Laboratories and coating plants need to isolate a vacuum chamber from its pump, on command from a control panel. They need a KF40 right-angle vacuum valve, worked by compressed air, that is either fully open or fully shut. If air or power fails it must shut by itself and stay shut. With air present but no power, a technician must be able to open it by hand.

The valve replaces an elbow in existing lines, so its ports are fixed. No grease or wear debris may reach the vacuum. Users want to change the seals while the valve's ports stay clamped in the line. They bake their lines now and then, and may take the electrical parts off first. Use is indoors, in clean rooms and plant rooms.

We make vacuum fittings in a small machine shop. We have no heavy forming press and one qualified vacuum welder. We plan 1,500 valves a year.

| Item | Target or limit |
|---|---|
| Ports | two KF40 to ISO 2861, at 90°, faces 61 mm from the crossing of their axes |
| Height above the side port's axis | 130 mm at most |
| Reach from the upright port's axis, any side | 120 mm at most |
| Mass, complete | 2.1 kg at most |
| Conductance when open, molecular flow | 30 l/s at least |
| Shut seat | holds 1 bar from either side |
| Vacuum and helium leak | 10⁻⁸ mbar; under 10⁻⁹ mbar l/s |
| Air supply | 4.5 to 7 bar, 1/8 NPT |
| Control | 120 V AC |
| Bake | 150 °C |
| Factory cost | USD 300 at most |

---

**What the forces have to do**

Two cases set the actuator. Shut, with 1 bar under the seat and vacuum in the body, the valve must still squeeze its seal with no air supply. Open, at the lowest supply of 4.5 bar, the air must hold the closing device fully compressed. At 7 bar nothing may yield. A double-acting cylinder would need air to shut, so a spring closes the valve and air opens it.

**Keeping the sliding parts out of the vacuum**

A stem sliding through an O-ring into the vacuum would be short and cheap, but each stroke would carry grease in. A metal bellows closes that path. A hydroformed bellows moves about a quarter of its length, so a 15 mm stroke would need about 60 mm. The layout has 42 mm, and the extra 18 mm would put the top near 136 mm against the limit of 130.

I choose an edge-welded bellows of 17-4PH foil, 34 mm outside, 22 mm inside, with 44 folds of 0.13 mm foil. Its free length is 38 mm. It is stretched to 42 mm when shut and pressed to 27 mm when open, so it works mostly in compression.

**Gas path and stroke**

The ports use 38.1 mm tube with a 34.8 mm bore, 951 mm² in area. At 15 mm lift the opening round the seat is π × 34.8 × 15 = 1,640 mm². Between the 47.5 mm poppet and the 61 mm body bore there are 1,150 mm². Neither is narrower than the port.

A 10 mm stroke would give 1,093 mm² at the seat and leave the poppet lower across the side port. A 20 mm stroke would bring the spring within 0.7 mm of solid. I settle on 15 mm.

**A body with few seams**

Milling the body from one block means starting from about 75 × 98 × 100 mm, nearly 6 kg of stainless, and cutting most of it away. The cost aim rules that out. Turned pieces of 304, TIG-welded from the vacuum side, use far less metal.

With one welder, seams are scarce. The shell, cone, seat and lower tube are therefore one turning from hollow bar, which leaves four body welds. Drawing a collar out of the shell for the side port needs a press we lack, so the side tube has a turned flare, milled to sit on the shell. The seat lies 4.6 mm below the side opening, away from that weld, and is skimmed after welding.

**Seat and spring**

The 304 poppet carries an FKM O-ring of 3.53 mm cord in a dovetail 2.82 mm deep. Metal meets metal when the ring is squeezed by 0.71 mm, or 20%. I estimate that a 60 Shore ring needs 185 N for this, still to be tested. A harder ring would need more.

The spring has 4.11 mm wire, a mean diameter of 39.9 mm and five working coils. Its rate is Gd⁴/8D³n = 9.16 N/mm with G at 81.5 GPa. From 87 mm free it gives 343 N at 49.5 mm (shut) and 481 N at 34.5 mm (open). With a closed coil at each end it is solid at 7 × 4.11 = 28.8 mm.

In the worst shut case, atmospheric pressure (1.013 bar) on the 39.6 mm seal circle lifts with 125 N and air inside the bellows presses down with 62 N. Allowing 4 N for the bellows and an estimated 40 N for seal drag, 343 − 125 + 62 − 4 − 40 = 236 N remain. A spring 5% weak and 5% relaxed still leaves 202 N.

**Cylinder size**

Holding the valve open against vacuum takes 481 + 62 + 10 + 40 = 593 N, or 617 N with a spring 5% strong. A 40 mm bore with an 11.06 mm stem gives 1,161 mm², only 522 N at 4.5 bar. A 46 mm bore gives 1,566 mm² and 705 N.

At 7 bar the 2.25 mm cylinder wall carries 0.7 × 23 / 2.25 = 7.2 MPa. The surplus lift ends on a spring guide under the roof, 5.7 mm before the spring goes solid.

Cylinder, piston and guide are turned from aluminium 6061-T6. In stainless they would add about 300 g and take the valve to 2.16 kg, over the limit. The bore has a 20 µm PTFE coat.

The spring is held 37.5 mm short of free. Half-inch screws into the bonnet would let go after 7.7 mm, and the cylinder could strike whoever took them out. So two fully threaded M5 × 60 screws rise through plain holes from heads sunk in the bonnet's underside, with nuts on the cylinder's foot. A nut can back off 60 − 7.4 − 3.8 − 1.2 − 4 = 43.6 mm with its thread still full, so the cylinder can't let go until the spring is slack, whichever end is turned.

That holds only if nothing else clamps the foot. Bonnet screws an inch long with their heads on the foot would keep the spring compressed after both nuts were off, then let go after 25.4 − 3.8 − 12.7 = 8.9 mm, with 28.6 mm of spring travel and 262 N left. So the foot has six open notches, 11 mm wide, and the 9.5 mm heads pass through them to bear on the bonnet. The M5 screws hold the cylinder alone. At 7 bar the air pulls on it with 1,210 N at most, or 605 N a screw. That is 43 MPa in the thread and about 80 MPa in the bent foot, under a third of the alloy's yield.

**Guiding the stem and routing the air**

A phosphor bronze bush 26 mm long guides the ground 304 stem with 0.05 mm of play. At full lift this play, with that of the bush and spigot, moves the piston rim 0.14 mm sideways at most. The coated bore leaves 0.18 mm. The piston also has 0.05 mm of play each way on its shank, so the metal stays clear only if the piston is centred before it is clamped.

The 12.7 mm thick bonnet is turned from 304 and carries the air passages. Supply enters its rim, then rises through a 2 mm hole beside the bush. On the opposite side the bellows breathes past the bush's thin nose to a vent, which also serves as the leak-test port. The vent's plain 9 mm mouth is too small for the air nipple.

**Bought parts**

The pilot is a catalogue 3/2 solenoid valve for 120 V, rated to 8.6 bar, with a spring-return override button. It vents the cylinder when power fails. It sits on a 19 mm close nipple. A nipple 19 mm longer would push the reach to 127 mm.

The O-rings are FKM because nitrile is a poor choice at 150 °C. The piston nut is all-metal for the same reason. Screws, plug and shipping caps are also catalogue items.

**Order of assembly**

1. Weld the side tube to the shell, then the body flange and side port flange. Skim the seat, then weld the lower port flange.
2. Screw the stem into the poppet and tack it. Weld the bellows to poppet and bonnet.
3. Slide the bush with its two rings down the stem and screw it to the bonnet.
4. Put the cylinder's O-ring on the bonnet's spigot. Centre the piston, with its O-rings, and clamp it with washer and nut at 4 Nm. A key in the stem's top takes the torque, so the bellows is not twisted.
5. Put the two M5 screws up through the bonnet, their heads on two hexagon keys fixed upright on the bench. Add spring, guide and cylinder, then lock washers and nuts. The nuts start with the spring slack, draw the cylinder down by turns and keep the spring captive; backed off by turns, they let it up again.
6. Fit the seat and bonnet O-rings, lower this unit into the body and fit six 1/4-28 screws through the notches in the cylinder's foot, then nipple, pilot and plug.

For service, the six screws release the whole actuator. The 47.5 mm poppet comes out through a 48.5 mm throat, led by a funnel below it.

**Check against the brief**

- Ports: met; KF40, at 90°, faces at 61 mm.
- Height: met, 117.7 mm of 130.
- Reach: met, 108.2 mm of 120, to the plug's cable entry.
- Mass: met, 1.86 kg of 2.1.
- Conductance: 30 l/s isn't shown. The open poppet still stands partly across the side port, so the molecular flow must be calculated, then tested. A shortfall would call for more lift, with a longer spring and bellows, and for wider port tubes if their bore is the limit.
- Seat against 1 bar: not yet settled. From below, 202 N stand against an estimated 185 N, only 9% more. The ring's squeeze force must be measured, and the spring strengthened if it is higher; tightness is to be tested.
- Vacuum and leak rate: to be tested.
- Air: met if seal drag is near the estimated 40 N, which is to be tested; full opening then needs 3.94 bar with a strong spring. Pilot and cylinder bear 7 bar.
- Control: met, 120 V AC.
- Bake: not yet settled. With pilot, plug and caps off the other materials bear 150 °C, but the spring needs a named heat-resistant steel, such as chrome-silicon, and its relaxation worked out; seal set afterwards is to be tested.
- Cost: not costed; parts and welding must be priced against USD 300. The welded body, single-piece shell and catalogue pilot serve it.
- Failure and hand opening: met; the spring shuts the valve without air or power, and the override opens it while pressed.
- Volume: six vacuum welds a valve make 9,000 a year, still to be timed for one welder. The bellows' own seams must be bought in.

Some weak spots remain to be resolved before release. Bellows life is unproven and needs a cycle test. The nipple is the pilot's only support, and its hole leaves 1.4 mm of bonnet above and below. The stress there from a knock on the pilot must be worked out, and a bracket added if it is too high.

design.py (build123d, millimetres) builds the pieces and their assembly, and ends with product, the parts list, where each made piece names the folder of its shop programs. Its other words: bodies: what moves as one, the first standing still; joins: how the copies of a body hold; joints: a tree, each at 0 in the pose drawn; loose: taken away before the rest moves; flexible: thin and springy; stops: copies that meet at the end of a range; springs: their two ends; order: each copy with the way it comes from, and how far; show: about six seconds of the product at work; yearly: how many are made in a year; spec: the ratings, loads, sizes and flows of such a product.

FILE: design.py
"""Pneumatic KF40 angle valve: bellows sealed, air opens it, a spring shuts it."""
from math import cos, radians, sin, sqrt, tan

from build123d import *


# Ports: KF40 flanges to ISO 2861, socket-welded on 1.5 inch tube
KF_D, KF_RIM, KF_TAPER, RECESS_D, RECESS_H = 55, 3, 15, 41.2, 2.5
HUB_D, KF_H, KF_LAND = 42, 12.7, 4.5
KF_BACK = KF_RIM + (KF_D - HUB_D) / 2 * tan(radians(KF_TAPER))
TUBE_D, PORT_D, SOCKET_D = 38.1, 34.8, 38.25
REACH = 61  # from the crossing of the axes to each flange face: 2.40 inch, as on KF40 elbows of inch tube
CAP_D, CAP_H, CAP_FLOOR, CAP_BEAD, CAP_DRAFT = 57.4, 7.5, 1, 0.4, 0.12
EDGE = 0.3  # broken edges
PLAY = 0.1  # off each centring spigot
LEAD_IN = 1  # where an O-ring slides on, in length and on the diameter
GLAND_LEAD = 0.4  # chamfer at the mouth of a gland that an O-ring is pushed into

# Body
SHELL_D, SHELL_H, TUBE_H, CONE_H = 65, 43.5, 24, 13
SHELL_BORE, SLOPE_TOP, SEAT_D, SEAT_H = 61, 14, 50, 10.5  # the seat is sunk into the cone, away from the side port's weld
FLARE_R, FLARE_D = 13, 44
SEAM_AT, SEAM_W, SEAM_H = 34, 2, 0.3
FLARE_END = SHELL_D / 2 - sqrt(FLARE_R**2 - (FLARE_R - (FLARE_D - TUBE_D) / 2) ** 2)
FLANGE_D, FLANGE_H = 75, 15
THROAT_D, GLAND_D, GLAND_H = 48.5, 54, 1.5  # the way in for the poppet, and the bonnet ring's gland
WELD_SPIGOT, FUNNEL_D, FUNNEL_H = 1.5, 60, 6  # a funnel from the weld lip to the throat leads the poppet out

# Screws as thread, pitch, length, head diameter, key: 1/4-28 UNF and M5
BOLT_D, BOLT_PITCH, BOLT_L, BOLT_HEAD, BOLT_KEY = BOLT = 6.35, 0.907, 22.2, 9.5, 4.76
SCREW_D, SCREW_PITCH, SCREW_L, SCREW_HEAD, SCREW_KEY = SCREW = 5, 0.8, 60, 8.5, 4  # long enough to let the spring go slack
BOLT_R, BOLT_ANGLES, SCREW_ANGLES = 31.75, range(30, 360, 60), (60, 240)
BOLT_CLEAR, BOLT_CORE, BOLT_TAPPED, BOLT_DRILLED = 6.8, 5.5, 10.4, 11.9
SCREW_CLEAR, SCREW_SUNK_D, SCREW_SUNK = 5.5, 9, 5.3  # the heads are sunk in the bonnet's underside
SCREW_NUT_AF, SCREW_NUT_H = 8, 4
LOCK_D, LOCK_BORE, LOCK_H = 9.2, 5.1, 1.2  # drawn flat and without its split
KNURLS, KNURL_R, KNURL_H = 32, 0.8, 0.07

# Bonnet: air enters on the right through 1/8-27 NPT (ASME B1.20.1); the bellows breathes on the left
BONNET_H = 12.7
NPT_D, NPT_PITCH, NPT_TAPPED = 10.29, 0.941, 7
NPT_FIT_D = 9.93  # the made-up joints are drawn parallel, at the size that the 1:16 taper has at the nipple's tip
NPT_CORE, NPT_DRILLED, NPT_TAP_IN = 8.7, 14, 12  # the taper tap goes in to its gauge plane
VENT_D, VENT_DEPTH = 9, 10  # a plain mouth for the leak tester's probe, too small for the nipple
SPIGOT_H, SPIGOT_BORE, BODY_SPIGOT, NECK_H = 5, 40, 3.5, 8
DUCT_D, RISER_R = 2, 18

# Guide bush: a slip fit under two screws, which lifts off the stem with both its O-rings; depths are from its top
BUSH_D, BUSH_PLAY, BUSH_H, BUSH_SEAT, BUSH_NOSE_D = 17, 0.04, 26, 10, 15
COLLAR_D, COLLAR_H, BUSH_SCREWS = 33, 3, [(0, 12), (0, -12)]
STEM_GROOVE_D, STEM_GROOVE_AT, BUSH_GROOVE_D, BUSH_GROOVE_AT, SMALL_GROOVE_W = 14, 3, 14.3, 7, 2.5
M3, M3_CORE, M3_CLEAR, M3_HEAD, M3_KEY, M3_L, M3_TAPPED, M3_DRILLED = 3, 2.5, 3.4, 6.72, 2, 8, 6, 7.5

# Moving group
STROKE = 15
POPPET_D, POPPET_DISC, POPPET_BEVEL, POPPET_H, BOSS_D, BOSS_TOP = 47.5, 6, 2, 11, 15, 16
DOVETAIL_MOUTH, DOVETAIL_H, MOUTH_R = 3.18, 2.82, 0.25  # opening, depth and lips of the standard groove for a 3.53 cord
DOVETAIL_W, DOVETAIL_ANGLE, DROP_D, SLOT_H = 6, 60, 6.3, 0.6
BELLOWS_D, BELLOWS_BORE, LIP_H, LIP_ROOT_D, STEP_H = 34, 22, 0.4, 30, 0.6  # a step at each end centres it
BELLOWS_PLY, BELLOWS_FOLDS, BELLOWS_FREE = 0.13, 44, 38
STEM_BORE, STEM_D = 11.11, 11.06  # 7/16 inch
M6, M6_PITCH, M6_CORE, POPPET_TAPPED, POPPET_DRILLED = 6, 1, 5, 10.5, 12.2
STUD_L, SHANK_L, NUT_THREAD, RELIEF_D, RELIEF_W = 9, 22, 11, 4.6, 2  # the stem's ends
KEY, KEY_PLAY, KEY_DEPTH, KEY_DRILLED = 3, 0.05, 3.5, 4.5  # the hexagon socket in its top
PISTON_D, PISTON_RIM, PISTON_H, PISTON_BORE, PISTON_GAP = 45.6, 7, 10, 6.1, 1  # the stem keeps it off the bore
GROOVE_D, GROOVE_W, HUB_GLAND_D, HUB_GLAND_H = 41.6, 3.6, 8.4, 2.1
WASHER_D, WASHER_BORE, WASHER_H, NUT_AF, NUT_H = 17, 6.4, 3, 10, 6
SPRING_D, SPRING_WIRE, SPRING_COILS, SPRING_FREE = 44, 4.11, 5, 87
GUIDE_D, GUIDE_BORE, GUIDE_BRIM_D, GUIDE_BRIM = 35, 29, 45.5, 1

# Cylinder
CYLINDER_D, CYLINDER_H, FOOT_H, FOOT_NOTCH_W, CORNER_R = 50.5, 66, 3.8, 11, 0.8
BORE_D, ROOF, BREATHER_D, FOOT_GLAND_D, FOOT_GLAND_H = 46, 2.5, 2, 48.2, 2.1

# O-rings as bore, cord
SEAT_RING, BONNET_RING, PISTON_RING = (36.09, 3.53), (48, 2), (40.94, 2.62)
FOOT_RING, STEM_RING, BUSH_RING, HUB_RING = (45, 1.5), (10.82, 1.78), (14, 1.78), (6, 1.5)

# Solenoid pilot and plug; places are from the middle of the pilot's outlet
NIPPLE_L, NIPPLE_IN, NIPPLE_BORE, NIPPLE_THREAD, NIPPLE_ROOT = 19, 5, 6, 9, 9.1
PILOT_W, PILOT_T, BLOCK_H, COIL_H, COIL_W, COIL_STEP = 31, 19, 30.5, 30.7, 33.5, 2
MOUNT_D, MOUNTS = 3.6, [(9.7, 8.4), (7, -8)]
PILOT_PORTS = (-7, 7)  # supply and exhaust, 1/8-27 NPT
NOTCH_W, NOTCH_T, NOTCH_R, NOTCH_H, COIL_SCREWS = 8, 5.25, 2.5, 5, [(4.7, -7), (26.3, 7)]
COIL_SCREW_D, COIL_SCREW_L, BLOCK_TAPPED, COIL_TAPPED = 2.5, 30, 6, 7.5
BUTTON_X, BUTTON_D, WELL_D, WELL_H, BUTTON_TRAVEL = 16.3, 10.5, 15.5, 1, 1
PLUG_W, PLUG_L, PLUG_UP, GASKET_T, PAD_W, PAD_T = 15.5, 23.7, 30.3, 0.8, 16.5, 1.7
BLADE_PITCH, BLADE_L, PLUG_SCREW_D, PLUG_SCREW_L = 9.4, 8, 3, 30  # industrial form C
ENTRY_X, ENTRY_D, ENTRY_TOP, ENTRY_THREAD, ENTRY_DEPTH = 18.3, 14.8, 18, 11, 5
ENTRY_H, ENTRY_SHOULDER, GLAND_NECK, GLAND_HEAD_D, GLAND_HEAD_H, CABLE_HOLE = 14, 1.5, 2, 13.2, 4.2, 6.5
DOME_R, DOME_H, PIP_D = 2.3, 1.8, 4.8
COIL_SCREW_HEAD, PLUG_SCREW_HEAD, PLUG_SCREW_SUNK = (4, 3), (5.5, 2), 1
# Sunk panels as middle, then width, height and corner
COIL_PANEL_AT, COIL_PANEL = (BUTTON_X, 14.8), (26.5, 20, 1.8)
PLUG_PANEL_AT, PLUG_PANEL = (13.5, 0), (12, 10, 0.3)
ENTRY_PANEL_AT, ENTRY_PANEL = (ENTRY_X, 12), (6, 7.5, 1)

# Heights over the floor
PORT_Z = CAP_FLOOR + REACH
TUBE_Z = CAP_FLOOR + KF_LAND
CONE_Z = TUBE_Z + TUBE_H
SEAT_Z = CONE_Z + SEAT_H
FLANGE_Z = CONE_Z + CONE_H + SHELL_H
BONNET_Z = FLANGE_Z + FLANGE_H
AIR_Z = BONNET_Z + BONNET_H / 2
FOOT_Z = BONNET_Z + BONNET_H
BUSH_Z = FOOT_Z + SPIGOT_H
PISTON_Z = BUSH_Z + PISTON_GAP
ROOF_Z = FOOT_Z + CYLINDER_H - ROOF
BELLOWS_Z, SPRING_Z, STEM_Z = SEAT_Z + POPPET_H, PISTON_Z + PISTON_RIM, SEAT_Z + BOSS_TOP
BELLOWS_L, SPRING_L, STEM_L = BONNET_Z - NECK_H - BELLOWS_Z, ROOF_Z - GUIDE_BRIM - SPRING_Z, PISTON_Z - STEM_Z
GUIDE_H = ROOF_Z - PISTON_Z - PISTON_H - STROKE
NIPPLE_X = FLANGE_D / 2 - NIPPLE_IN
PILOT_X = NIPPLE_X + NIPPLE_L - NIPPLE_IN
PLUG_X, PLUG_Z, BUTTON_Z = PILOT_X + COIL_W + PAD_T + GASKET_T, AIR_Z + PLUG_UP, AIR_Z + BLOCK_H / 2 + COIL_H

SEAL_D, STEP_D, COLLAR_FLOOR = sum(SEAT_RING), BELLOWS_BORE - PLAY, BONNET_H + SPIGOT_H - COLLAR_H
STANDING = (Align.CENTER, Align.CENTER, Align.MIN)
HANGING = (Align.CENTER, Align.CENTER, Align.MAX)
RIGHTWARD = (Align.MIN, Align.CENTER, Align.CENTER)


def half_section(*corners):
    """The half section of a round piece, from corners given as (diameter, z)."""
    with BuildSketch(Plane.XZ) as sketch:
        with BuildLine():
            Polyline([(d / 2, z) for d, z in corners], close=True)
        make_face()
    return sketch.sketch


def drilling(d, depth):
    """What a 118 degree drill takes out, down from z = 0."""
    with BuildPart(mode=Mode.PRIVATE) as hole:
        revolve(half_section((0, 0), (d, 0), (d, -depth), (0, -depth - 0.3 * d)), Axis.Z)
    return hole.part


def rims(part, d):
    """The round edges of one diameter, lowest first."""
    return part.edges().filter_by(GeomType.CIRCLE).filter_by(lambda e: abs(2 * e.radius - d) < 0.001).sort_by(Axis.Z)


def on_bolt_circle(angles, z=0):
    return [(BOLT_R * cos(radians(a)), BOLT_R * sin(radians(a)), z) for a in angles]


def sleeve(d, bore, h):
    with BuildPart() as tube:
        Cylinder(d / 2, h, align=STANDING)
        Hole(bore / 2)
    return tube.part


def blades():
    """Line, neutral and earth of the coil, across the plug's axis."""
    with BuildSketch() as sketch:
        with PolarLocations(BLADE_PITCH / 2, 3, 180, 270):
            Rectangle(0.6, 2.8)
    return sketch.sketch


def make_port_flange():
    with BuildPart() as flange:
        revolve(half_section((0, 0), (KF_D, 0), (KF_D, KF_RIM), (HUB_D, KF_BACK), (HUB_D, KF_H), (0, KF_H)), Axis.Z)
        Cylinder(RECESS_D / 2, RECESS_H, align=STANDING, mode=Mode.SUBTRACT)
        with Locations((0, 0, KF_H)):
            CounterBoreHole(PORT_D / 2, SOCKET_D / 2, KF_H - KF_LAND)
        chamfer([rims(flange, KF_D)[0], rims(flange, HUB_D)[-1]], EDGE)
    return flange.part


def make_side_tube():
    """Along z from the shell's axis; its flared end is coped to sit on the shell."""
    r, end = TUBE_D / 2, REACH - KF_LAND
    with BuildPart() as tube:
        with BuildSketch(Plane.XZ):
            with BuildLine():
                Polyline((r, SHELL_D / 2), (r, end), (PORT_D / 2, end), (PORT_D / 2, FLARE_END - 1),
                         (FLARE_D / 2, FLARE_END - 1), (FLARE_D / 2, FLARE_END))
                RadiusArc((FLARE_D / 2, FLARE_END), (r, SHELL_D / 2), FLARE_R)
            make_face()
        revolve(axis=Axis.Z)
        revolve(half_section((TUBE_D, SEAM_AT - SEAM_W / 2), (TUBE_D + 2 * SEAM_H, SEAM_AT), (TUBE_D, SEAM_AT + SEAM_W / 2)), Axis.Z)
        Cylinder(SHELL_D / 2, 2 * FLARE_D, rotation=(90, 0, 0), mode=Mode.SUBTRACT)
    return tube.part


def make_shell():
    """Shell, cone, seat and bottom tube are one turning; the cone starts at z = 0."""
    top = CONE_H + SHELL_H
    with BuildPart() as shell:
        revolve(half_section((PORT_D, -TUBE_H), (TUBE_D, -TUBE_H), (TUBE_D, 0), (SHELL_D, CONE_H), (SHELL_D, top),
                             (SHELL_BORE, top), (SHELL_BORE, SLOPE_TOP), (SEAT_D, SEAT_H), (PORT_D, SEAT_H)), Axis.Z)
        chamfer(rims(shell, PORT_D)[-1], EDGE)
        with BuildSketch(Plane.XZ):
            with Locations((0, PORT_Z - CONE_Z)):
                Circle(PORT_D / 2)
        extrude(amount=SHELL_D, mode=Mode.SUBTRACT)
    return shell.part


def make_body_flange():
    """Its tapped holes are blind, so that none opens into the vacuum."""
    with BuildPart() as flange:
        Cylinder(FLANGE_D / 2, FLANGE_H, align=STANDING)
        chamfer(rims(flange, FLANGE_D), EDGE)
        Cylinder((SHELL_BORE - PLAY) / 2, WELD_SPIGOT, align=HANGING)
        with Locations((0, 0, FLANGE_H)):
            CounterBoreHole(THROAT_D / 2, GLAND_D / 2, GLAND_H)
        with Locations((0, 0, FUNNEL_H)):
            Cone(FUNNEL_D / 2, THROAT_D / 2, FUNNEL_H + WELD_SPIGOT, align=HANGING, mode=Mode.SUBTRACT)
        core = drilling(BOLT_CORE, BOLT_DRILLED)
        with Locations(on_bolt_circle(BOLT_ANGLES, FLANGE_H)):
            add(core, mode=Mode.SUBTRACT)
            Hole(BOLT_D / 2, BOLT_TAPPED)
    return flange.part


def make_bonnet():
    """A spigot each way centres body and cylinder; the bellows is welded to the lip of the neck."""
    top, mid, r = BONNET_H + SPIGOT_H, BONNET_H / 2, FLANGE_D / 2
    inlet = [drilling(NPT_CORE, NPT_DRILLED), drilling(DUCT_D, r - RISER_R)]
    vent = [drilling(VENT_D, VENT_DEPTH), drilling(DUCT_D, r)]
    riser, core = drilling(DUCT_D, COLLAR_FLOOR - mid + DUCT_D), drilling(M3_CORE, M3_DRILLED)
    with BuildPart() as bonnet:
        Cylinder(r, BONNET_H, align=STANDING)
        Cylinder((BORE_D - PLAY) / 2, top, align=STANDING)
        Cylinder((THROAT_D - PLAY) / 2, BODY_SPIGOT, align=HANGING)
        chamfer([*rims(bonnet, FLANGE_D), rims(bonnet, BORE_D - PLAY)[-1], rims(bonnet, THROAT_D - PLAY)[0]], EDGE)
        Cylinder(LIP_ROOT_D / 2, NECK_H, align=HANGING)
        with Locations((0, 0, -NECK_H)):
            Cylinder(BELLOWS_D / 2, LIP_H, align=STANDING)
            Cylinder(STEP_D / 2, STEP_H, align=HANGING)
        with Locations((0, 0, top)):
            CounterBoreHole(BUSH_D / 2, SPIGOT_BORE / 2, COLLAR_H)
        with Locations((0, 0, COLLAR_FLOOR)):
            Cone(BUSH_D / 2, (BUSH_D + LEAD_IN) / 2, LEAD_IN, align=HANGING, mode=Mode.SUBTRACT)
            with Locations(BUSH_SCREWS):
                add(core, mode=Mode.SUBTRACT)
                Hole(M3 / 2, M3_TAPPED)
            with Locations((RISER_R, 0)):
                add(riser, mode=Mode.SUBTRACT)
        with Locations(on_bolt_circle(BOLT_ANGLES)):
            Hole(BOLT_CLEAR / 2)
        with Locations(on_bolt_circle(SCREW_ANGLES)):
            Hole(SCREW_CLEAR / 2)
            Cylinder(SCREW_SUNK_D / 2, SCREW_SUNK, align=STANDING, mode=Mode.SUBTRACT)
        with Locations(Plane((r, 0, mid), z_dir=(1, 0, 0))):
            add(inlet, mode=Mode.SUBTRACT)
            Hole(NPT_FIT_D / 2, NPT_TAP_IN)
        with Locations(Plane((-r, 0, mid), z_dir=(-1, 0, 0))):
            add(vent, mode=Mode.SUBTRACT)
    return bonnet.part


def make_guide_bush():
    """Hangs by its collar; the bellows breathes along its thin nose to the bonnet's vent."""
    seat = BUSH_D - BUSH_PLAY
    groove = sleeve(BUSH_D, BUSH_GROOVE_D, SMALL_GROOVE_W)
    with BuildPart() as bush:
        revolve(half_section((STEM_BORE, 0), (STEM_BORE, -BUSH_H), (BUSH_NOSE_D, -BUSH_H), (BUSH_NOSE_D, -BUSH_SEAT - LEAD_IN),
                             (seat, -BUSH_SEAT), (seat, -COLLAR_H), (COLLAR_D, -COLLAR_H), (COLLAR_D, 0)), Axis.Z)
        with Locations((0, 0, -STEM_GROOVE_AT)):
            Cylinder(STEM_GROOVE_D / 2, SMALL_GROOVE_W, mode=Mode.SUBTRACT)
        with Locations((0, 0, -BUSH_GROOVE_AT - SMALL_GROOVE_W / 2)):
            add(groove, mode=Mode.SUBTRACT)
        with Locations(BUSH_SCREWS):
            CounterSinkHole(M3_CLEAR / 2, M3_HEAD / 2, counter_sink_angle=90)
    return bush.part


def make_poppet():
    """A dovetail traps the seat ring; the cutter's drop hole vents its inner side to the port, and a slot its outer side to the body."""
    lip = DOVETAIL_H - (DOVETAIL_W - DOVETAIL_MOUTH) / 2 * tan(radians(DOVETAIL_ANGLE))
    flank = [(DOVETAIL_MOUTH, 0), (DOVETAIL_MOUTH, lip), (DOVETAIL_W, DOVETAIL_H)]
    with BuildPart() as poppet:
        Cylinder(POPPET_D / 2, POPPET_DISC, align=STANDING)
        chamfer(rims(poppet, POPPET_D)[-1], POPPET_BEVEL)
        chamfer(rims(poppet, POPPET_D)[0], EDGE)
        Cylinder(LIP_ROOT_D / 2, POPPET_H, align=STANDING)
        with Locations((0, 0, POPPET_H)):
            Cylinder(BELLOWS_D / 2, LIP_H, align=HANGING)
            Cylinder(STEP_D / 2, STEP_H, align=STANDING)
        Cylinder(BOSS_D / 2, BOSS_TOP, align=STANDING)
        core = drilling(M6_CORE, POPPET_DRILLED)
        with Locations((0, 0, BOSS_TOP)):
            add(core, mode=Mode.SUBTRACT)
            Hole(M6 / 2, POPPET_TAPPED)
        revolve(half_section(*[(SEAL_D + side * w, z) for side in (1, -1) for w, z in flank[::side]]), Axis.Z, mode=Mode.SUBTRACT)
        with Locations((0, SEAL_D / 2)):
            Cylinder(DROP_D / 2, DOVETAIL_H, align=STANDING, mode=Mode.SUBTRACT)
        fillet(poppet.edges().group_by(Axis.Z)[0].sort_by(SortBy.RADIUS)[:-1], MOUTH_R)
        with Locations((0, POPPET_D / 2)):
            Box(DOVETAIL_MOUTH, DROP_D, SLOT_H, align=STANDING, mode=Mode.SUBTRACT)
    return poppet.part


def make_stem():
    """M6 at both ends, with a lead-in for the stem seal; a key in the top holds it, so that no torque reaches the bellows."""
    top = STEM_L + SHANK_L
    pilot = drilling(KEY, KEY_DRILLED)
    with BuildPart() as stem:
        revolve(half_section((0, -STUD_L), (M6, -STUD_L), (M6, -RELIEF_W), (RELIEF_D, -RELIEF_W), (RELIEF_D, 0), (STEM_D, 0),
                             (STEM_D, STEM_L - LEAD_IN), (STEM_D - LEAD_IN, STEM_L), (M6, STEM_L), (M6, top), (0, top)), Axis.Z)
        chamfer([rims(stem, M6)[0], rims(stem, M6)[-1]], 2 * EDGE)
        with Locations((0, 0, top)):
            add(pilot, mode=Mode.SUBTRACT)
        with BuildSketch(Plane.XY.offset(top)):
            RegularPolygon((KEY + KEY_PLAY) / 2, 6, major_radius=False)
        extrude(amount=-KEY_DEPTH, mode=Mode.SUBTRACT)
    return stem.part


def make_bellows():
    return sleeve(BELLOWS_D, BELLOWS_BORE, BELLOWS_L)


def make_piston():
    with BuildPart() as piston:
        Cylinder(PISTON_D / 2, PISTON_RIM, align=STANDING)
        Cylinder(GUIDE_D / 2, PISTON_H, align=STANDING)
        chamfer([*rims(piston, PISTON_D), rims(piston, GUIDE_D)[-1]], EDGE)
        groove = sleeve(BORE_D, GROOVE_D, GROOVE_W)
        with Locations((0, 0, (PISTON_RIM - GROOVE_W) / 2)):
            add(groove, mode=Mode.SUBTRACT)
        with Locations((0, 0, PISTON_H)):
            CounterBoreHole(PISTON_BORE / 2, HUB_GLAND_D / 2, HUB_GLAND_H)
        chamfer(rims(piston, HUB_GLAND_D)[-1], GLAND_LEAD)
    return piston.part


def make_spring():
    return sleeve(SPRING_D, SPRING_D - 2 * SPRING_WIRE, SPRING_L)


def make_spring_guide():
    """Hangs from the roof; its lower end stops the piston."""
    with BuildPart() as guide:
        Cylinder(GUIDE_D / 2, GUIDE_H, align=HANGING)
        Cylinder(GUIDE_BRIM_D / 2, GUIDE_BRIM, align=HANGING)
        Hole(GUIDE_BORE / 2)
        chamfer(rims(guide, GUIDE_D)[0], 2 * EDGE)
    return guide.part


def make_cylinder():
    with BuildPart() as cylinder:
        Cylinder(FLANGE_D / 2, FOOT_H, align=STANDING)
        Cylinder(CYLINDER_D / 2, CYLINDER_H, align=STANDING)
        fillet(rims(cylinder, CYLINDER_D), CORNER_R)
        chamfer(rims(cylinder, FLANGE_D), EDGE)
        revolve(half_section((0, 0), (FOOT_GLAND_D, 0), (FOOT_GLAND_D, FOOT_GLAND_H), (BORE_D + LEAD_IN, FOOT_GLAND_H),
                             (BORE_D, FOOT_GLAND_H + LEAD_IN), (BORE_D, CYLINDER_H - ROOF), (0, CYLINDER_H - ROOF)), Axis.Z, mode=Mode.SUBTRACT)
        chamfer(rims(cylinder, FOOT_GLAND_D)[0], GLAND_LEAD)
        Hole(BREATHER_D / 2)
        with BuildSketch():  # open notches: the bonnet screws bear on the bonnet and never hold the cylinder
            with PolarLocations(BOLT_R + FOOT_NOTCH_W / 2, len(BOLT_ANGLES), BOLT_ANGLES[0]):
                SlotCenterToCenter(FOOT_NOTCH_W, FOOT_NOTCH_W)
        extrude(amount=FOOT_H, mode=Mode.SUBTRACT)
        with Locations(on_bolt_circle(SCREW_ANGLES)):
            Hole(SCREW_CLEAR / 2)
    return cylinder.part


def make_cap():
    """Its bead snaps behind the flange's rim."""
    rim = CAP_FLOOR + KF_RIM
    with BuildPart() as cap:
        revolve(half_section((0, 0), (CAP_D, 0), (CAP_D + 2 * CAP_DRAFT, CAP_H), (KF_D + 2 * CAP_DRAFT, CAP_H),
                             (KF_D + CAP_DRAFT, rim + 4 * CAP_BEAD), (KF_D - 2 * CAP_BEAD, rim + CAP_BEAD),
                             (KF_D + CAP_DRAFT, rim), (KF_D, CAP_FLOOR), (0, CAP_FLOOR)), Axis.Z)
        fillet(rims(cap, CAP_D), CORNER_R)
        fillet(rims(cap, KF_D), EDGE)
    return cap.part


def make_o_ring(bore, cord):
    with BuildPart() as ring:
        Torus((bore + cord) / 2, cord / 2)
    return ring.part


def make_socket_screw(d, pitch, length, head, key):
    with BuildPart() as screw:
        Cylinder(head / 2, d, align=STANDING)
        Cylinder(d / 2, length, align=HANGING)
        chamfer([rims(screw, head)[-1], rims(screw, d)[0]], 0.6 * pitch)
        with BuildSketch(Plane.XY.offset(d)):
            RegularPolygon(key / 2, 6, major_radius=False)
        extrude(amount=-0.55 * d, mode=Mode.SUBTRACT)
        with BuildSketch(Plane.XY.offset(d)):  # knurl
            with PolarLocations(head / 2 + KNURL_R - KNURL_H, KNURLS):
                Circle(KNURL_R)
        extrude(amount=-0.8 * d, mode=Mode.SUBTRACT)
    return screw.part


def make_bush_screw():
    with BuildPart() as screw:
        Cone(M3 / 2, M3_HEAD / 2, (M3_HEAD - M3) / 2, align=HANGING)
        Cylinder(M3 / 2, M3_L, align=HANGING)
        with BuildSketch():
            RegularPolygon(M3_KEY / 2, 6, major_radius=False)
        extrude(amount=-0.4 * M3, mode=Mode.SUBTRACT)
    return screw.part


def make_nut(af, h, d):
    with BuildPart() as nut:
        with BuildSketch():
            RegularPolygon(af / 2, 6, major_radius=False)
        extrude(amount=h)
        Hole(d / 2)
    return nut.part


def make_nipple():
    """1/8-27 NPT close nipple; the turns that stay in sight are rings"""
    with BuildPart() as nipple:
        revolve(half_section((NIPPLE_BORE, 0), (NPT_FIT_D, 0), (NPT_FIT_D, NIPPLE_IN), (NPT_D, NIPPLE_L / 2),
                             (NPT_FIT_D, NIPPLE_L - NIPPLE_IN), (NPT_FIT_D, NIPPLE_L), (NIPPLE_BORE, NIPPLE_L)), Axis.Z)
        for turn in (-4, -3, -2, -1, 1, 2, 3, 4):
            z = NIPPLE_L / 2 + turn * NPT_PITCH
            revolve(half_section((NPT_D, z - 0.4), (NPT_D, z + 0.4), (NIPPLE_ROOT, z)), Axis.Z, mode=Mode.SUBTRACT)
    return nipple.part


def make_pilot_block():
    with BuildPart() as block:
        Box(PILOT_W, PILOT_T, BLOCK_H, align=RIGHTWARD)
        chamfer(block.edges().filter_by(Axis.Z), EDGE)
        with Locations(Plane.XZ.offset(PILOT_T / 2)), Locations(MOUNTS):
            CounterSinkHole(MOUNT_D / 2, MOUNT_D / 2 + EDGE)
        with Locations(Plane.ZY):
            Hole(NPT_FIT_D / 2, NPT_TAPPED)
        with Locations(*[Plane((PILOT_W, 0, z), z_dir=(1, 0, 0)) for z in PILOT_PORTS]):
            Hole(NPT_D / 2, NPT_TAPPED)
        with Locations(Plane.XY.offset(BLOCK_H / 2)), Locations(COIL_SCREWS):
            Hole(COIL_SCREW_D / 2, BLOCK_TAPPED)
    return block.part


def make_pilot_coil():
    """Stands on z = 0, with its three blades on a pad to the right."""
    with BuildPart() as coil:
        with BuildSketch(Plane.XZ):
            Polygon((0, 0), (PILOT_W, 0), (PILOT_W, COIL_STEP), (COIL_W, COIL_STEP), (COIL_W, COIL_H), (0, COIL_H), align=None)
        extrude(amount=PILOT_T / 2, both=True)
        chamfer(coil.edges().filter_by(Axis.Z), EDGE)
        with BuildSketch(Plane.XY.offset(COIL_H)):
            with Locations((0, -PILOT_T / 2), (PILOT_W, PILOT_T / 2)):
                RectangleRounded(2 * NOTCH_W, 2 * NOTCH_T, NOTCH_R)
        extrude(amount=-NOTCH_H, mode=Mode.SUBTRACT)
        with Locations(COIL_SCREWS):
            Hole(COIL_SCREW_D / 2 + PLAY)
        with Locations((BUTTON_X, 0, COIL_H)):
            CounterBoreHole((BUTTON_D + PLAY) / 2, WELL_D / 2, WELL_H, NOTCH_H + BUTTON_TRAVEL)
        with BuildSketch(Plane.XZ.offset(PILOT_T / 2)):
            with Locations(COIL_PANEL_AT):
                RectangleRounded(*COIL_PANEL)
        extrude(amount=-EDGE, mode=Mode.SUBTRACT)
        socket = Plane((COIL_W + PAD_T, 0, PLUG_UP - BLOCK_H / 2), x_dir=(0, 1, 0), z_dir=(1, 0, 0))
        with BuildSketch(socket):
            Rectangle(PAD_W, PAD_W)
        extrude(amount=-PAD_T)
        extrude(socket * blades(), BLADE_L)
        with Locations(socket):
            Hole(PLUG_SCREW_D / 2, COIL_TAPPED)
    return coil.part


def make_button():
    with BuildPart() as button:
        Cylinder(BUTTON_D / 2, NOTCH_H, align=HANGING)
        with Locations((0, 0, DOME_H - DOME_R)):
            Sphere(DOME_R)
    return button.part


def make_slotted_screw(d, length, head, head_h):
    with BuildPart() as screw:
        Cylinder(head / 2, head_h, align=STANDING)
        fillet(rims(screw, head)[-1], 2 * EDGE)
        Cylinder(d / 2, length, align=HANGING)
        with Locations((0, 0, head_h)):
            Box(head, 0.7, 1.6, mode=Mode.SUBTRACT)
    return screw.part


def make_plug_gasket():
    contacts = blades()
    with BuildPart() as gasket:
        with BuildSketch(Plane.YZ):
            RectangleRounded(PLUG_W + 0.5, PLUG_W + 0.5, 1)
            Circle(PLUG_SCREW_D / 2 + PLAY, mode=Mode.SUBTRACT)
            add(contacts, mode=Mode.SUBTRACT)
        extrude(amount=-GASKET_T)
    return gasket.part


def make_plug():
    """Takes the coil's line, neutral and earth blades; cable, switch and fuse belong to the user's control."""
    with BuildPart() as plug:
        Box(PLUG_L, PLUG_W, PLUG_W, align=RIGHTWARD)
        fillet(plug.edges().filter_by(Axis.X), CORNER_R)
        with Locations((ENTRY_X, 0, ENTRY_TOP)):
            Cylinder(ENTRY_D / 2, ENTRY_H, align=HANGING)
            fillet(rims(plug, ENTRY_D)[-1], ENTRY_SHOULDER)
            Hole(ENTRY_THREAD / 2, ENTRY_DEPTH + 1)
        with BuildSketch(Plane.XZ.offset(PLUG_W / 2), Plane.XZ.offset(-PLUG_W / 2)):
            with Locations(PLUG_PANEL_AT):
                RectangleRounded(*PLUG_PANEL)
                Circle(PIP_D / 2, mode=Mode.SUBTRACT)
        extrude(amount=EDGE, both=True, mode=Mode.SUBTRACT)
        with BuildSketch(Plane.XZ.offset(ENTRY_D / 2)):
            with Locations(ENTRY_PANEL_AT):
                RectangleRounded(*ENTRY_PANEL)
        extrude(amount=-CORNER_R, mode=Mode.SUBTRACT)
        extrude(Plane.YZ * blades(), BLADE_L, mode=Mode.SUBTRACT)
        with Locations(Plane.YZ.offset(PLUG_L)):
            CounterBoreHole(PLUG_SCREW_D / 2 + PLAY, PLUG_SCREW_D, PLUG_SCREW_SUNK)
    return plug.part


def make_gland_nut():
    with BuildPart() as nut:
        with BuildSketch(Plane.XY.offset(GLAND_NECK)):
            RegularPolygon(GLAND_HEAD_D / 2, 8, rotation=22.5)
        extrude(amount=GLAND_HEAD_H)
        chamfer(nut.edges().filter_by(Plane.XY), EDGE)
        with Locations((0, 0, -ENTRY_DEPTH)):
            Cylinder(ENTRY_THREAD / 2, ENTRY_DEPTH + GLAND_NECK, align=STANDING)
        Hole(CABLE_HOLE / 2)
    return nut.part


if __name__ == "__main__":
    port_flange, cap = make_port_flange(), make_cap()
    bolt, screw = make_socket_screw(*BOLT), make_socket_screw(*SCREW)
    screw_nut = make_nut(SCREW_NUT_AF, SCREW_NUT_H, SCREW_D)
    lock_washer, bush_screw = sleeve(LOCK_D, LOCK_BORE, LOCK_H), make_bush_screw()
    coil_screw = make_slotted_screw(COIL_SCREW_D, COIL_SCREW_L, *COIL_SCREW_HEAD)
    plug_screw = make_slotted_screw(PLUG_SCREW_D, PLUG_SCREW_L, *PLUG_SCREW_HEAD)
    assembly = Compound(children=[
        Location((0, 0, CONE_Z)) * make_shell(),  # Shell-1
        Location((0, 0, PORT_Z), (90, 0, 0)) * make_side_tube(),  # Side tube-1
        Location((0, 0, CAP_FLOOR)) * port_flange,  # Port flange-1
        Location((0, -REACH, PORT_Z), (-90, 0, 0)) * port_flange,  # Port flange-2
        Location((0, 0, FLANGE_Z)) * make_body_flange(),  # Body flange-1
        Location((0, 0, BONNET_Z - GLAND_H / 2)) * make_o_ring(*BONNET_RING),  # Bonnet O-ring-1
        Location((0, 0, BONNET_Z)) * make_bonnet(),  # Bonnet-1
        Location((0, 0, BUSH_Z - STEM_GROOVE_AT)) * make_o_ring(*STEM_RING),  # Stem O-ring-1
        Location((0, 0, BUSH_Z - BUSH_GROOVE_AT)) * make_o_ring(*BUSH_RING),  # Bush O-ring-1
        Location((0, 0, BUSH_Z)) * make_guide_bush(),  # Guide bush-1
        *[Location((x, y, BUSH_Z)) * bush_screw for x, y in BUSH_SCREWS],  # Bush screw
        Location((0, 0, BELLOWS_Z)) * make_bellows(),  # Bellows-1
        Location((0, 0, SEAT_Z)) * make_poppet(),  # Poppet-1
        Location((0, 0, SEAT_Z + DOVETAIL_H / 2)) * make_o_ring(*SEAT_RING),  # Seat O-ring-1
        Location((0, 0, STEM_Z)) * make_stem(),  # Stem-1
        Location((0, 0, PISTON_Z)) * make_piston(),  # Piston-1
        Location((0, 0, PISTON_Z + PISTON_RIM / 2)) * make_o_ring(*PISTON_RING),  # Piston O-ring-1
        Location((0, 0, PISTON_Z + PISTON_H - HUB_GLAND_H / 2)) * make_o_ring(*HUB_RING),  # Hub O-ring-1
        Location((0, 0, PISTON_Z + PISTON_H)) * sleeve(WASHER_D, WASHER_BORE, WASHER_H),  # Piston washer-1
        Location((0, 0, PISTON_Z + PISTON_H + WASHER_H)) * make_nut(NUT_AF, NUT_H, M6),  # Piston nut-1
        Location((0, 0, SPRING_Z)) * make_spring(),  # Spring-1
        Location((0, 0, ROOF_Z)) * make_spring_guide(),  # Spring guide-1
        Location((0, 0, FOOT_Z + FOOT_GLAND_H / 2)) * make_o_ring(*FOOT_RING),  # Cylinder O-ring-1
        Location((0, 0, FOOT_Z)) * make_cylinder(),  # Cylinder-1
        *[Location(at) * bolt for at in on_bolt_circle(BOLT_ANGLES, FOOT_Z)],  # Bonnet screw
        *[Location(at) * lock_washer for at in on_bolt_circle(SCREW_ANGLES, FOOT_Z + FOOT_H)],  # Lock washer
        *[Location(at, (180, 0, 0)) * screw for at in on_bolt_circle(SCREW_ANGLES, BONNET_Z + SCREW_SUNK)],  # Cylinder screw
        *[Location(at) * screw_nut for at in on_bolt_circle(SCREW_ANGLES, FOOT_Z + FOOT_H + LOCK_H)],  # Cylinder nut
        Location((NIPPLE_X, 0, AIR_Z), (0, 90, 0)) * make_nipple(),  # Nipple-1
        Location((PILOT_X, 0, AIR_Z)) * make_pilot_block(),  # Pilot block-1
        Location((PILOT_X, 0, AIR_Z + BLOCK_H / 2)) * make_pilot_coil(),  # Pilot coil-1
        *[Location((PILOT_X + x, y, BUTTON_Z - NOTCH_H)) * coil_screw for x, y in COIL_SCREWS],  # Coil screw
        Location((PILOT_X + BUTTON_X, 0, BUTTON_Z)) * make_button(),  # Override button-1
        Location((PLUG_X, 0, PLUG_Z)) * make_plug_gasket(),  # Plug gasket-1
        Location((PLUG_X, 0, PLUG_Z)) * make_plug(),  # Plug-1
        Location((PLUG_X + ENTRY_X, 0, PLUG_Z + ENTRY_TOP)) * make_gland_nut(),  # Gland nut-1
        Location((PLUG_X + PLUG_L - PLUG_SCREW_SUNK, 0, PLUG_Z), (0, 90, 0)) * plug_screw,  # Plug screw-1
        Location((0, 0, 0)) * cap,  # Cap-1
        Location((0, -REACH - CAP_FLOOR, PORT_Z), (-90, 0, 0)) * cap,  # Cap-2
    ])


def thread(d, pitch, z0, z1):
    return {"male": True, "d": d, "pitch": pitch, "from": [0, 0, z0], "to": [0, 0, z1]}


def tapped(d, pitch, mouth, facing, depth):
    return {"male": False, "d": d, "pitch": pitch, "from": mouth, "to": [m - depth * f for m, f in zip(mouth, facing)]}


def stainless(folder, **more):
    return {"folder": folder, "material": "stainless steel 304", "finish": "stainless steel", **more}


def o_ring(size, shore=75):
    return {"bought": "ORING %gx%g FKM %d Shore A" % (*size, shore), "material": "rubber FKM", "finish": "black rubber"}


def put(way, travel, *copies):
    return {"put": list(copies), "from": way, "travel": travel}


ABOVE, BELOW, FRONT, LEFT, RIGHT = [0, 0, 1], [0, 0, -1], [0, -1, 0], [-1, 0, 0], [1, 0, 0]
STEEL = {"material": "stainless steel 304", "finish": "stainless steel"}
PILOT = "3/2 solenoid pilot valve, normally closed, 1/8 NPT, 120 V AC 4.5 W, 0 to 8.6 bar, with spring-return override"
PLUG = "solenoid valve plug, industrial form C 9.4 mm, 2 poles and earth, 250 V, with gasket, screw and gland"

product = {
    "name": "Pneumatic KF40 angle valve",
    "yearly": 1500,
    "pieces": {
        "Shell": stainless("shell"),
        "Side tube": stainless("side_tube"),
        "Port flange": stainless("port_flange"),
        "Body flange": stainless("body_flange"),
        "Bonnet": stainless("bonnet"),
        "Poppet": stainless("poppet", threads=[tapped(M6, M6_PITCH, [0, 0, BOSS_TOP], ABOVE, POPPET_TAPPED)]),
        "Stem": stainless("stem", threads=[thread(M6, M6_PITCH, -RELIEF_W, -STUD_L),
                                           thread(M6, M6_PITCH, STEM_L + SHANK_L - NUT_THREAD, STEM_L + SHANK_L)]),
        "Bellows": stainless("bellows", material="stainless steel 17-4PH"),
        "Guide bush": {"folder": "guide_bush", "material": "phosphor bronze", "finish": "bronze"},
        "Piston": {"folder": "piston", "material": "aluminium 6061-T6", "finish": "aluminium"},
        "Spring": {"folder": "spring", "material": "spring steel", "finish": "blackened steel"},
        "Spring guide": {"folder": "spring_guide", "material": "aluminium 6061-T6", "finish": "aluminium"},
        "Cylinder": {"folder": "cylinder", "material": "aluminium 6061-T6", "finish": "#26282d paint"},  # a black PTFE coat
        "Cap": {"bought": "protective cap for KF40 flanges", "material": "LDPE", "finish": "#f0f2fc frosted clear plastic", "flexible": True},
        "Seat O-ring": o_ring(SEAT_RING, 60),
        "Bonnet O-ring": o_ring(BONNET_RING),
        "Stem O-ring": o_ring(STEM_RING),
        "Bush O-ring": o_ring(BUSH_RING),
        "Piston O-ring": o_ring(PISTON_RING),
        "Hub O-ring": o_ring(HUB_RING),
        "Cylinder O-ring": o_ring(FOOT_RING),
        "Bush screw": {"bought": f"ISO10642 M3x{M3_L}", **STEEL},
        "Piston washer": {"bought": "thick washer DIN 7349 M6", **STEEL},
        "Piston nut": {"bought": "all-metal lock nut DIN 980 V M6, class 8, zinc plated and waxed", "finish": "zinc steel",
                       "threads": [tapped(M6, M6_PITCH, [0, 0, NUT_H], ABOVE, NUT_H)]},
        "Bonnet screw": {"bought": "socket cap screw 1/4-28 UNF x 7/8 in", **STEEL, "threads": [thread(BOLT_D, BOLT_PITCH, 0, -BOLT_L)]},
        "Cylinder screw": {"bought": "socket cap screw DIN 912 M5 x 60, fully threaded", **STEEL, "threads": [thread(SCREW_D, SCREW_PITCH, 0, -SCREW_L)]},
        "Cylinder nut": {"bought": "hexagon nut DIN 934 M5, class 8, zinc plated", "finish": "zinc steel",  # doesn't gall on the stainless screw
                         "threads": [tapped(SCREW_D, SCREW_PITCH, [0, 0, SCREW_NUT_H], ABOVE, SCREW_NUT_H)]},
        "Lock washer": {"bought": "spring lock washer DIN 127 B M5", **STEEL},
        "Nipple": {"bought": "close pipe nipple 1/8 NPT x 3/4 in", "material": "brass C360", "finish": "brass",
                   "threads": [thread(NPT_FIT_D, NPT_PITCH, 0, NIPPLE_THREAD), thread(NPT_FIT_D, NPT_PITCH, NIPPLE_L - NIPPLE_THREAD, NIPPLE_L)]},
        "Pilot block": {"bought": PILOT, "material": "aluminium 6061-T6", "finish": "#a3a2a3 paint", "grams": 42,  # matt anodised
                        "threads": [tapped(NPT_FIT_D, NPT_PITCH, [0, 0, 0], LEFT, NPT_TAPPED),
                                    *[tapped(NPT_D, NPT_PITCH, [PILOT_W, 0, z], RIGHT, NPT_TAPPED) for z in PILOT_PORTS],
                                    *[tapped(COIL_SCREW_D, 0.45, [x, y, BLOCK_H / 2], ABOVE, BLOCK_TAPPED) for x, y in COIL_SCREWS]]},
        "Pilot coil": {"bought": PILOT, "material": "PBT-GF30 V0", "finish": "#17181e plastic", "grams": 75,
                       "threads": [tapped(PLUG_SCREW_D, 0.5, [COIL_W + PAD_T, 0, PLUG_UP - BLOCK_H / 2], RIGHT, COIL_TAPPED)]},
        "Coil screw": {"bought": PILOT, "finish": "zinc steel", "grams": 1, "threads": [thread(COIL_SCREW_D, 0.45, 0, -COIL_SCREW_L)]},
        "Override button": {"bought": PILOT, "material": "acetal (POM)", "finish": "#b0243c plastic", "grams": 1},
        "Plug": {"bought": PLUG, "material": "PA6-GF30 V0", "finish": "#282c35 plastic", "grams": 9,
                 "threads": [tapped(ENTRY_THREAD, 1, [ENTRY_X, 0, ENTRY_TOP], ABOVE, ENTRY_DEPTH + 1)]},
        "Plug gasket": {"bought": PLUG, "material": "rubber NBR", "finish": "black rubber", "grams": 1},
        "Gland nut": {"bought": PLUG, "material": "PA6-GF30 V0", "finish": "#282c35 plastic", "grams": 1, "threads": [thread(ENTRY_THREAD, 1, 1, -ENTRY_DEPTH)]},
        "Plug screw": {"bought": PLUG, "finish": "zinc steel", "grams": 2, "threads": [thread(PLUG_SCREW_D, 0.5, 0, -PLUG_SCREW_L)]},
    },
    "bodies": {
        "frame": ["Shell-1"],
        "poppet": ["Poppet-1", "Seat O-ring-1", "Stem-1", "Piston-1", "Piston O-ring-1", "Hub O-ring-1", "Piston washer-1", "Piston nut-1"],
        "button": ["Override button-1"],
        "side cap": ["Cap-2"],
    },
    "joins": [
        # TIG welds, made from the vacuum side
        ["Port flange-1", "Shell-1", "weld"], ["Side tube-1", "Shell-1", "weld"],
        ["Port flange-2", "Side tube-1", "weld"], ["Body flange-1", "Shell-1", "weld"],
        ["Stem-1", "Poppet-1", "weld"],  # two tacks at the shoulder lock the thread
        ["Bellows-1", "Bonnet-1", "weld"],
        ["Cap-1", "Port flange-1", "snap"],  # the valve stands on it; it is pulled off for use like the side cap
    ],
    "joints": [
        {"name": "lift", "type": "slide", "on": "frame", "moves": "poppet", "at": [0, 0, BUSH_Z], "axis": ABOVE, "range": [0, STROKE]},
        {"name": "override", "type": "slide", "on": "frame", "moves": "button", "at": [PILOT_X + BUTTON_X, 0, BUTTON_Z], "axis": BELOW,
         "range": [0, BUTTON_TRAVEL]},
        # The side cap is snapped on and pulls off over its bead
        {"name": "uncap", "type": "slide", "on": "frame", "moves": "side cap", "at": [0, -REACH, PORT_Z], "axis": FRONT, "range": [0, 60], "loose": True},
    ],
    "stops": [{"joint": "lift", "at": 0, "between": ["Poppet-1", "Shell-1"]},
              {"joint": "lift", "at": STROKE, "between": ["Piston-1", "Spring guide-1"]}],
    "springs": [{"copy": "Spring-1", "from": ["poppet", [0, 0, SPRING_Z]], "to": ["frame", [0, 0, SPRING_Z + SPRING_L]]},
                {"copy": "Bellows-1", "from": ["poppet", [0, 0, BELLOWS_Z]], "to": ["frame", [0, 0, BELLOWS_Z + BELLOWS_L]]}],
    "order": [
        # The side tube is tacked on a mandrel through its bore and the shell's opening, and welded through the open shell;
        # the body flange is welded through its throat; the seat is skimmed before the lower flange goes on
        {"put": ["Shell-1"]}, put(FRONT, 20, "Side tube-1"), put(ABOVE, 10, "Body flange-1"),
        put(FRONT, 15, "Port flange-2"), put(BELOW, 15, "Port flange-1"),
        # Stem, bush, bore and the actuator's O-rings take PFPE grease, which bears the bake
        {"group": "bush", "steps": [{"put": ["Guide bush-1"]}, put(ABOVE, 10, "Stem O-ring-1"), put(BELOW, 25, "Bush O-ring-1")]},
        {"group": "piston", "steps": [{"put": ["Piston-1"]}, put(BELOW, 10, "Piston O-ring-1")]},
        {"group": "actuator", "steps": [
            {"put": ["Poppet-1"]}, put(ABOVE, 15, "Stem-1"), put(ABOVE, 95, "Bellows-1"), put(ABOVE, 55, "Bonnet-1"),
            put(ABOVE, 55, "@bush"), put(ABOVE, 35, "Bush screw-1", "Bush screw-2"), put(ABOVE, 30, "Cylinder O-ring-1"),
            put(ABOVE, 25, "@piston"), put(ABOVE, 20, "Hub O-ring-1"), put(ABOVE, 15, "Piston washer-1"),
            put(ABOVE, 15, "Piston nut-1"),  # 4 Nm, against a key in the stem
            # The cylinder screws stand on two fixed keys; their nuts start with the spring slack, draw the cylinder down and let it up again
            put(ABOVE, 20, "Spring-1"), put(ABOVE, 40, "Spring guide-1"),
            put(BELOW, 70, "Cylinder screw-1", "Cylinder screw-2"), put(ABOVE, 70, "Cylinder-1"),
            put(ABOVE, 70, "Lock washer-1", "Lock washer-2"), put(ABOVE, 80, "Cylinder nut-1", "Cylinder nut-2"),
            put(BELOW, 10, "Seat O-ring-1")]},
        put(ABOVE, 10, "Bonnet O-ring-1"), put(ABOVE, 65, "@actuator"),
        put(ABOVE, 95, *[f"Bonnet screw-{n + 1}" for n in range(len(BOLT_ANGLES))]),
        put(RIGHT, 10, "Nipple-1"),  # anaerobic pipe sealant seals and locks both its threads
        put(RIGHT, 10, "Pilot block-1", "Pilot coil-1", "Coil screw-1", "Coil screw-2", "Override button-1"),
        put(RIGHT, 15, "Plug gasket-1", "Plug-1", "Gland nut-1", "Plug screw-1"),
        put(BELOW, 10, "Cap-1"), put(FRONT, 10, "Cap-2"),
    ],
    "show": [{"move": {"uncap": 60}, "seconds": 1.2}, {"move": {"override": BUTTON_TRAVEL}, "seconds": 0.4},
             {"move": {"lift": STROKE}, "seconds": 1.6}, {"move": {"override": 0}, "seconds": 0.4},
             {"move": {"lift": 0}, "seconds": 1.2}, {"move": {"uncap": 0}, "seconds": 1.2}],
    "spec": {
        "mates": [["Port flange-1", "KF40 flange", [0, 0, CAP_FLOOR], BELOW], ["Port flange-2", "KF40 flange", [0, -REACH, PORT_Z], FRONT],
                  ["Pilot block-1", "1/8 NPT", [PILOT_X + PILOT_W, 0, AIR_Z + PILOT_PORTS[0]], RIGHT]],
        "vacuum": ["Shell-1", "Side tube-1", "Port flange-1", "Port flange-2", "Body flange-1",
                   "Bonnet-1", "Bellows-1", "Poppet-1", "Seat O-ring-1", "Bonnet O-ring-1"],
        # The bar are the pilot's and the cylinder's air; pilot, plug and caps come off for a bake
        "mbar": 1e-8, "bake_c": 150, "bar": 8.6, "volts": 120, "watts": 4.5, "grams": 1860,
        "flows": [{"of": "vacuum", "bar": 1, "in": [0, 0, TUBE_Z], "out": [0, KF_LAND - REACH, PORT_Z],
                   "open": {"lift": STROKE}, "shut": {"lift": 0}},
                  {"of": "air", "bar": 8.6, "in": [PILOT_X, 0, AIR_Z], "out": [0, RISER_R, PISTON_Z - PISTON_GAP / 2], "bore": DUCT_D}],
        "loads": [{"in": "Cylinder-1", "bar": 8.6}],
        # 4 bar under the piston opens it against the spring and 1 bar across the seat
        "work": [{"drive": "lift", "by": "fluid", "out": "lift", "travel": STROKE, "newtons": 125, "rated": 625}],
    },
}
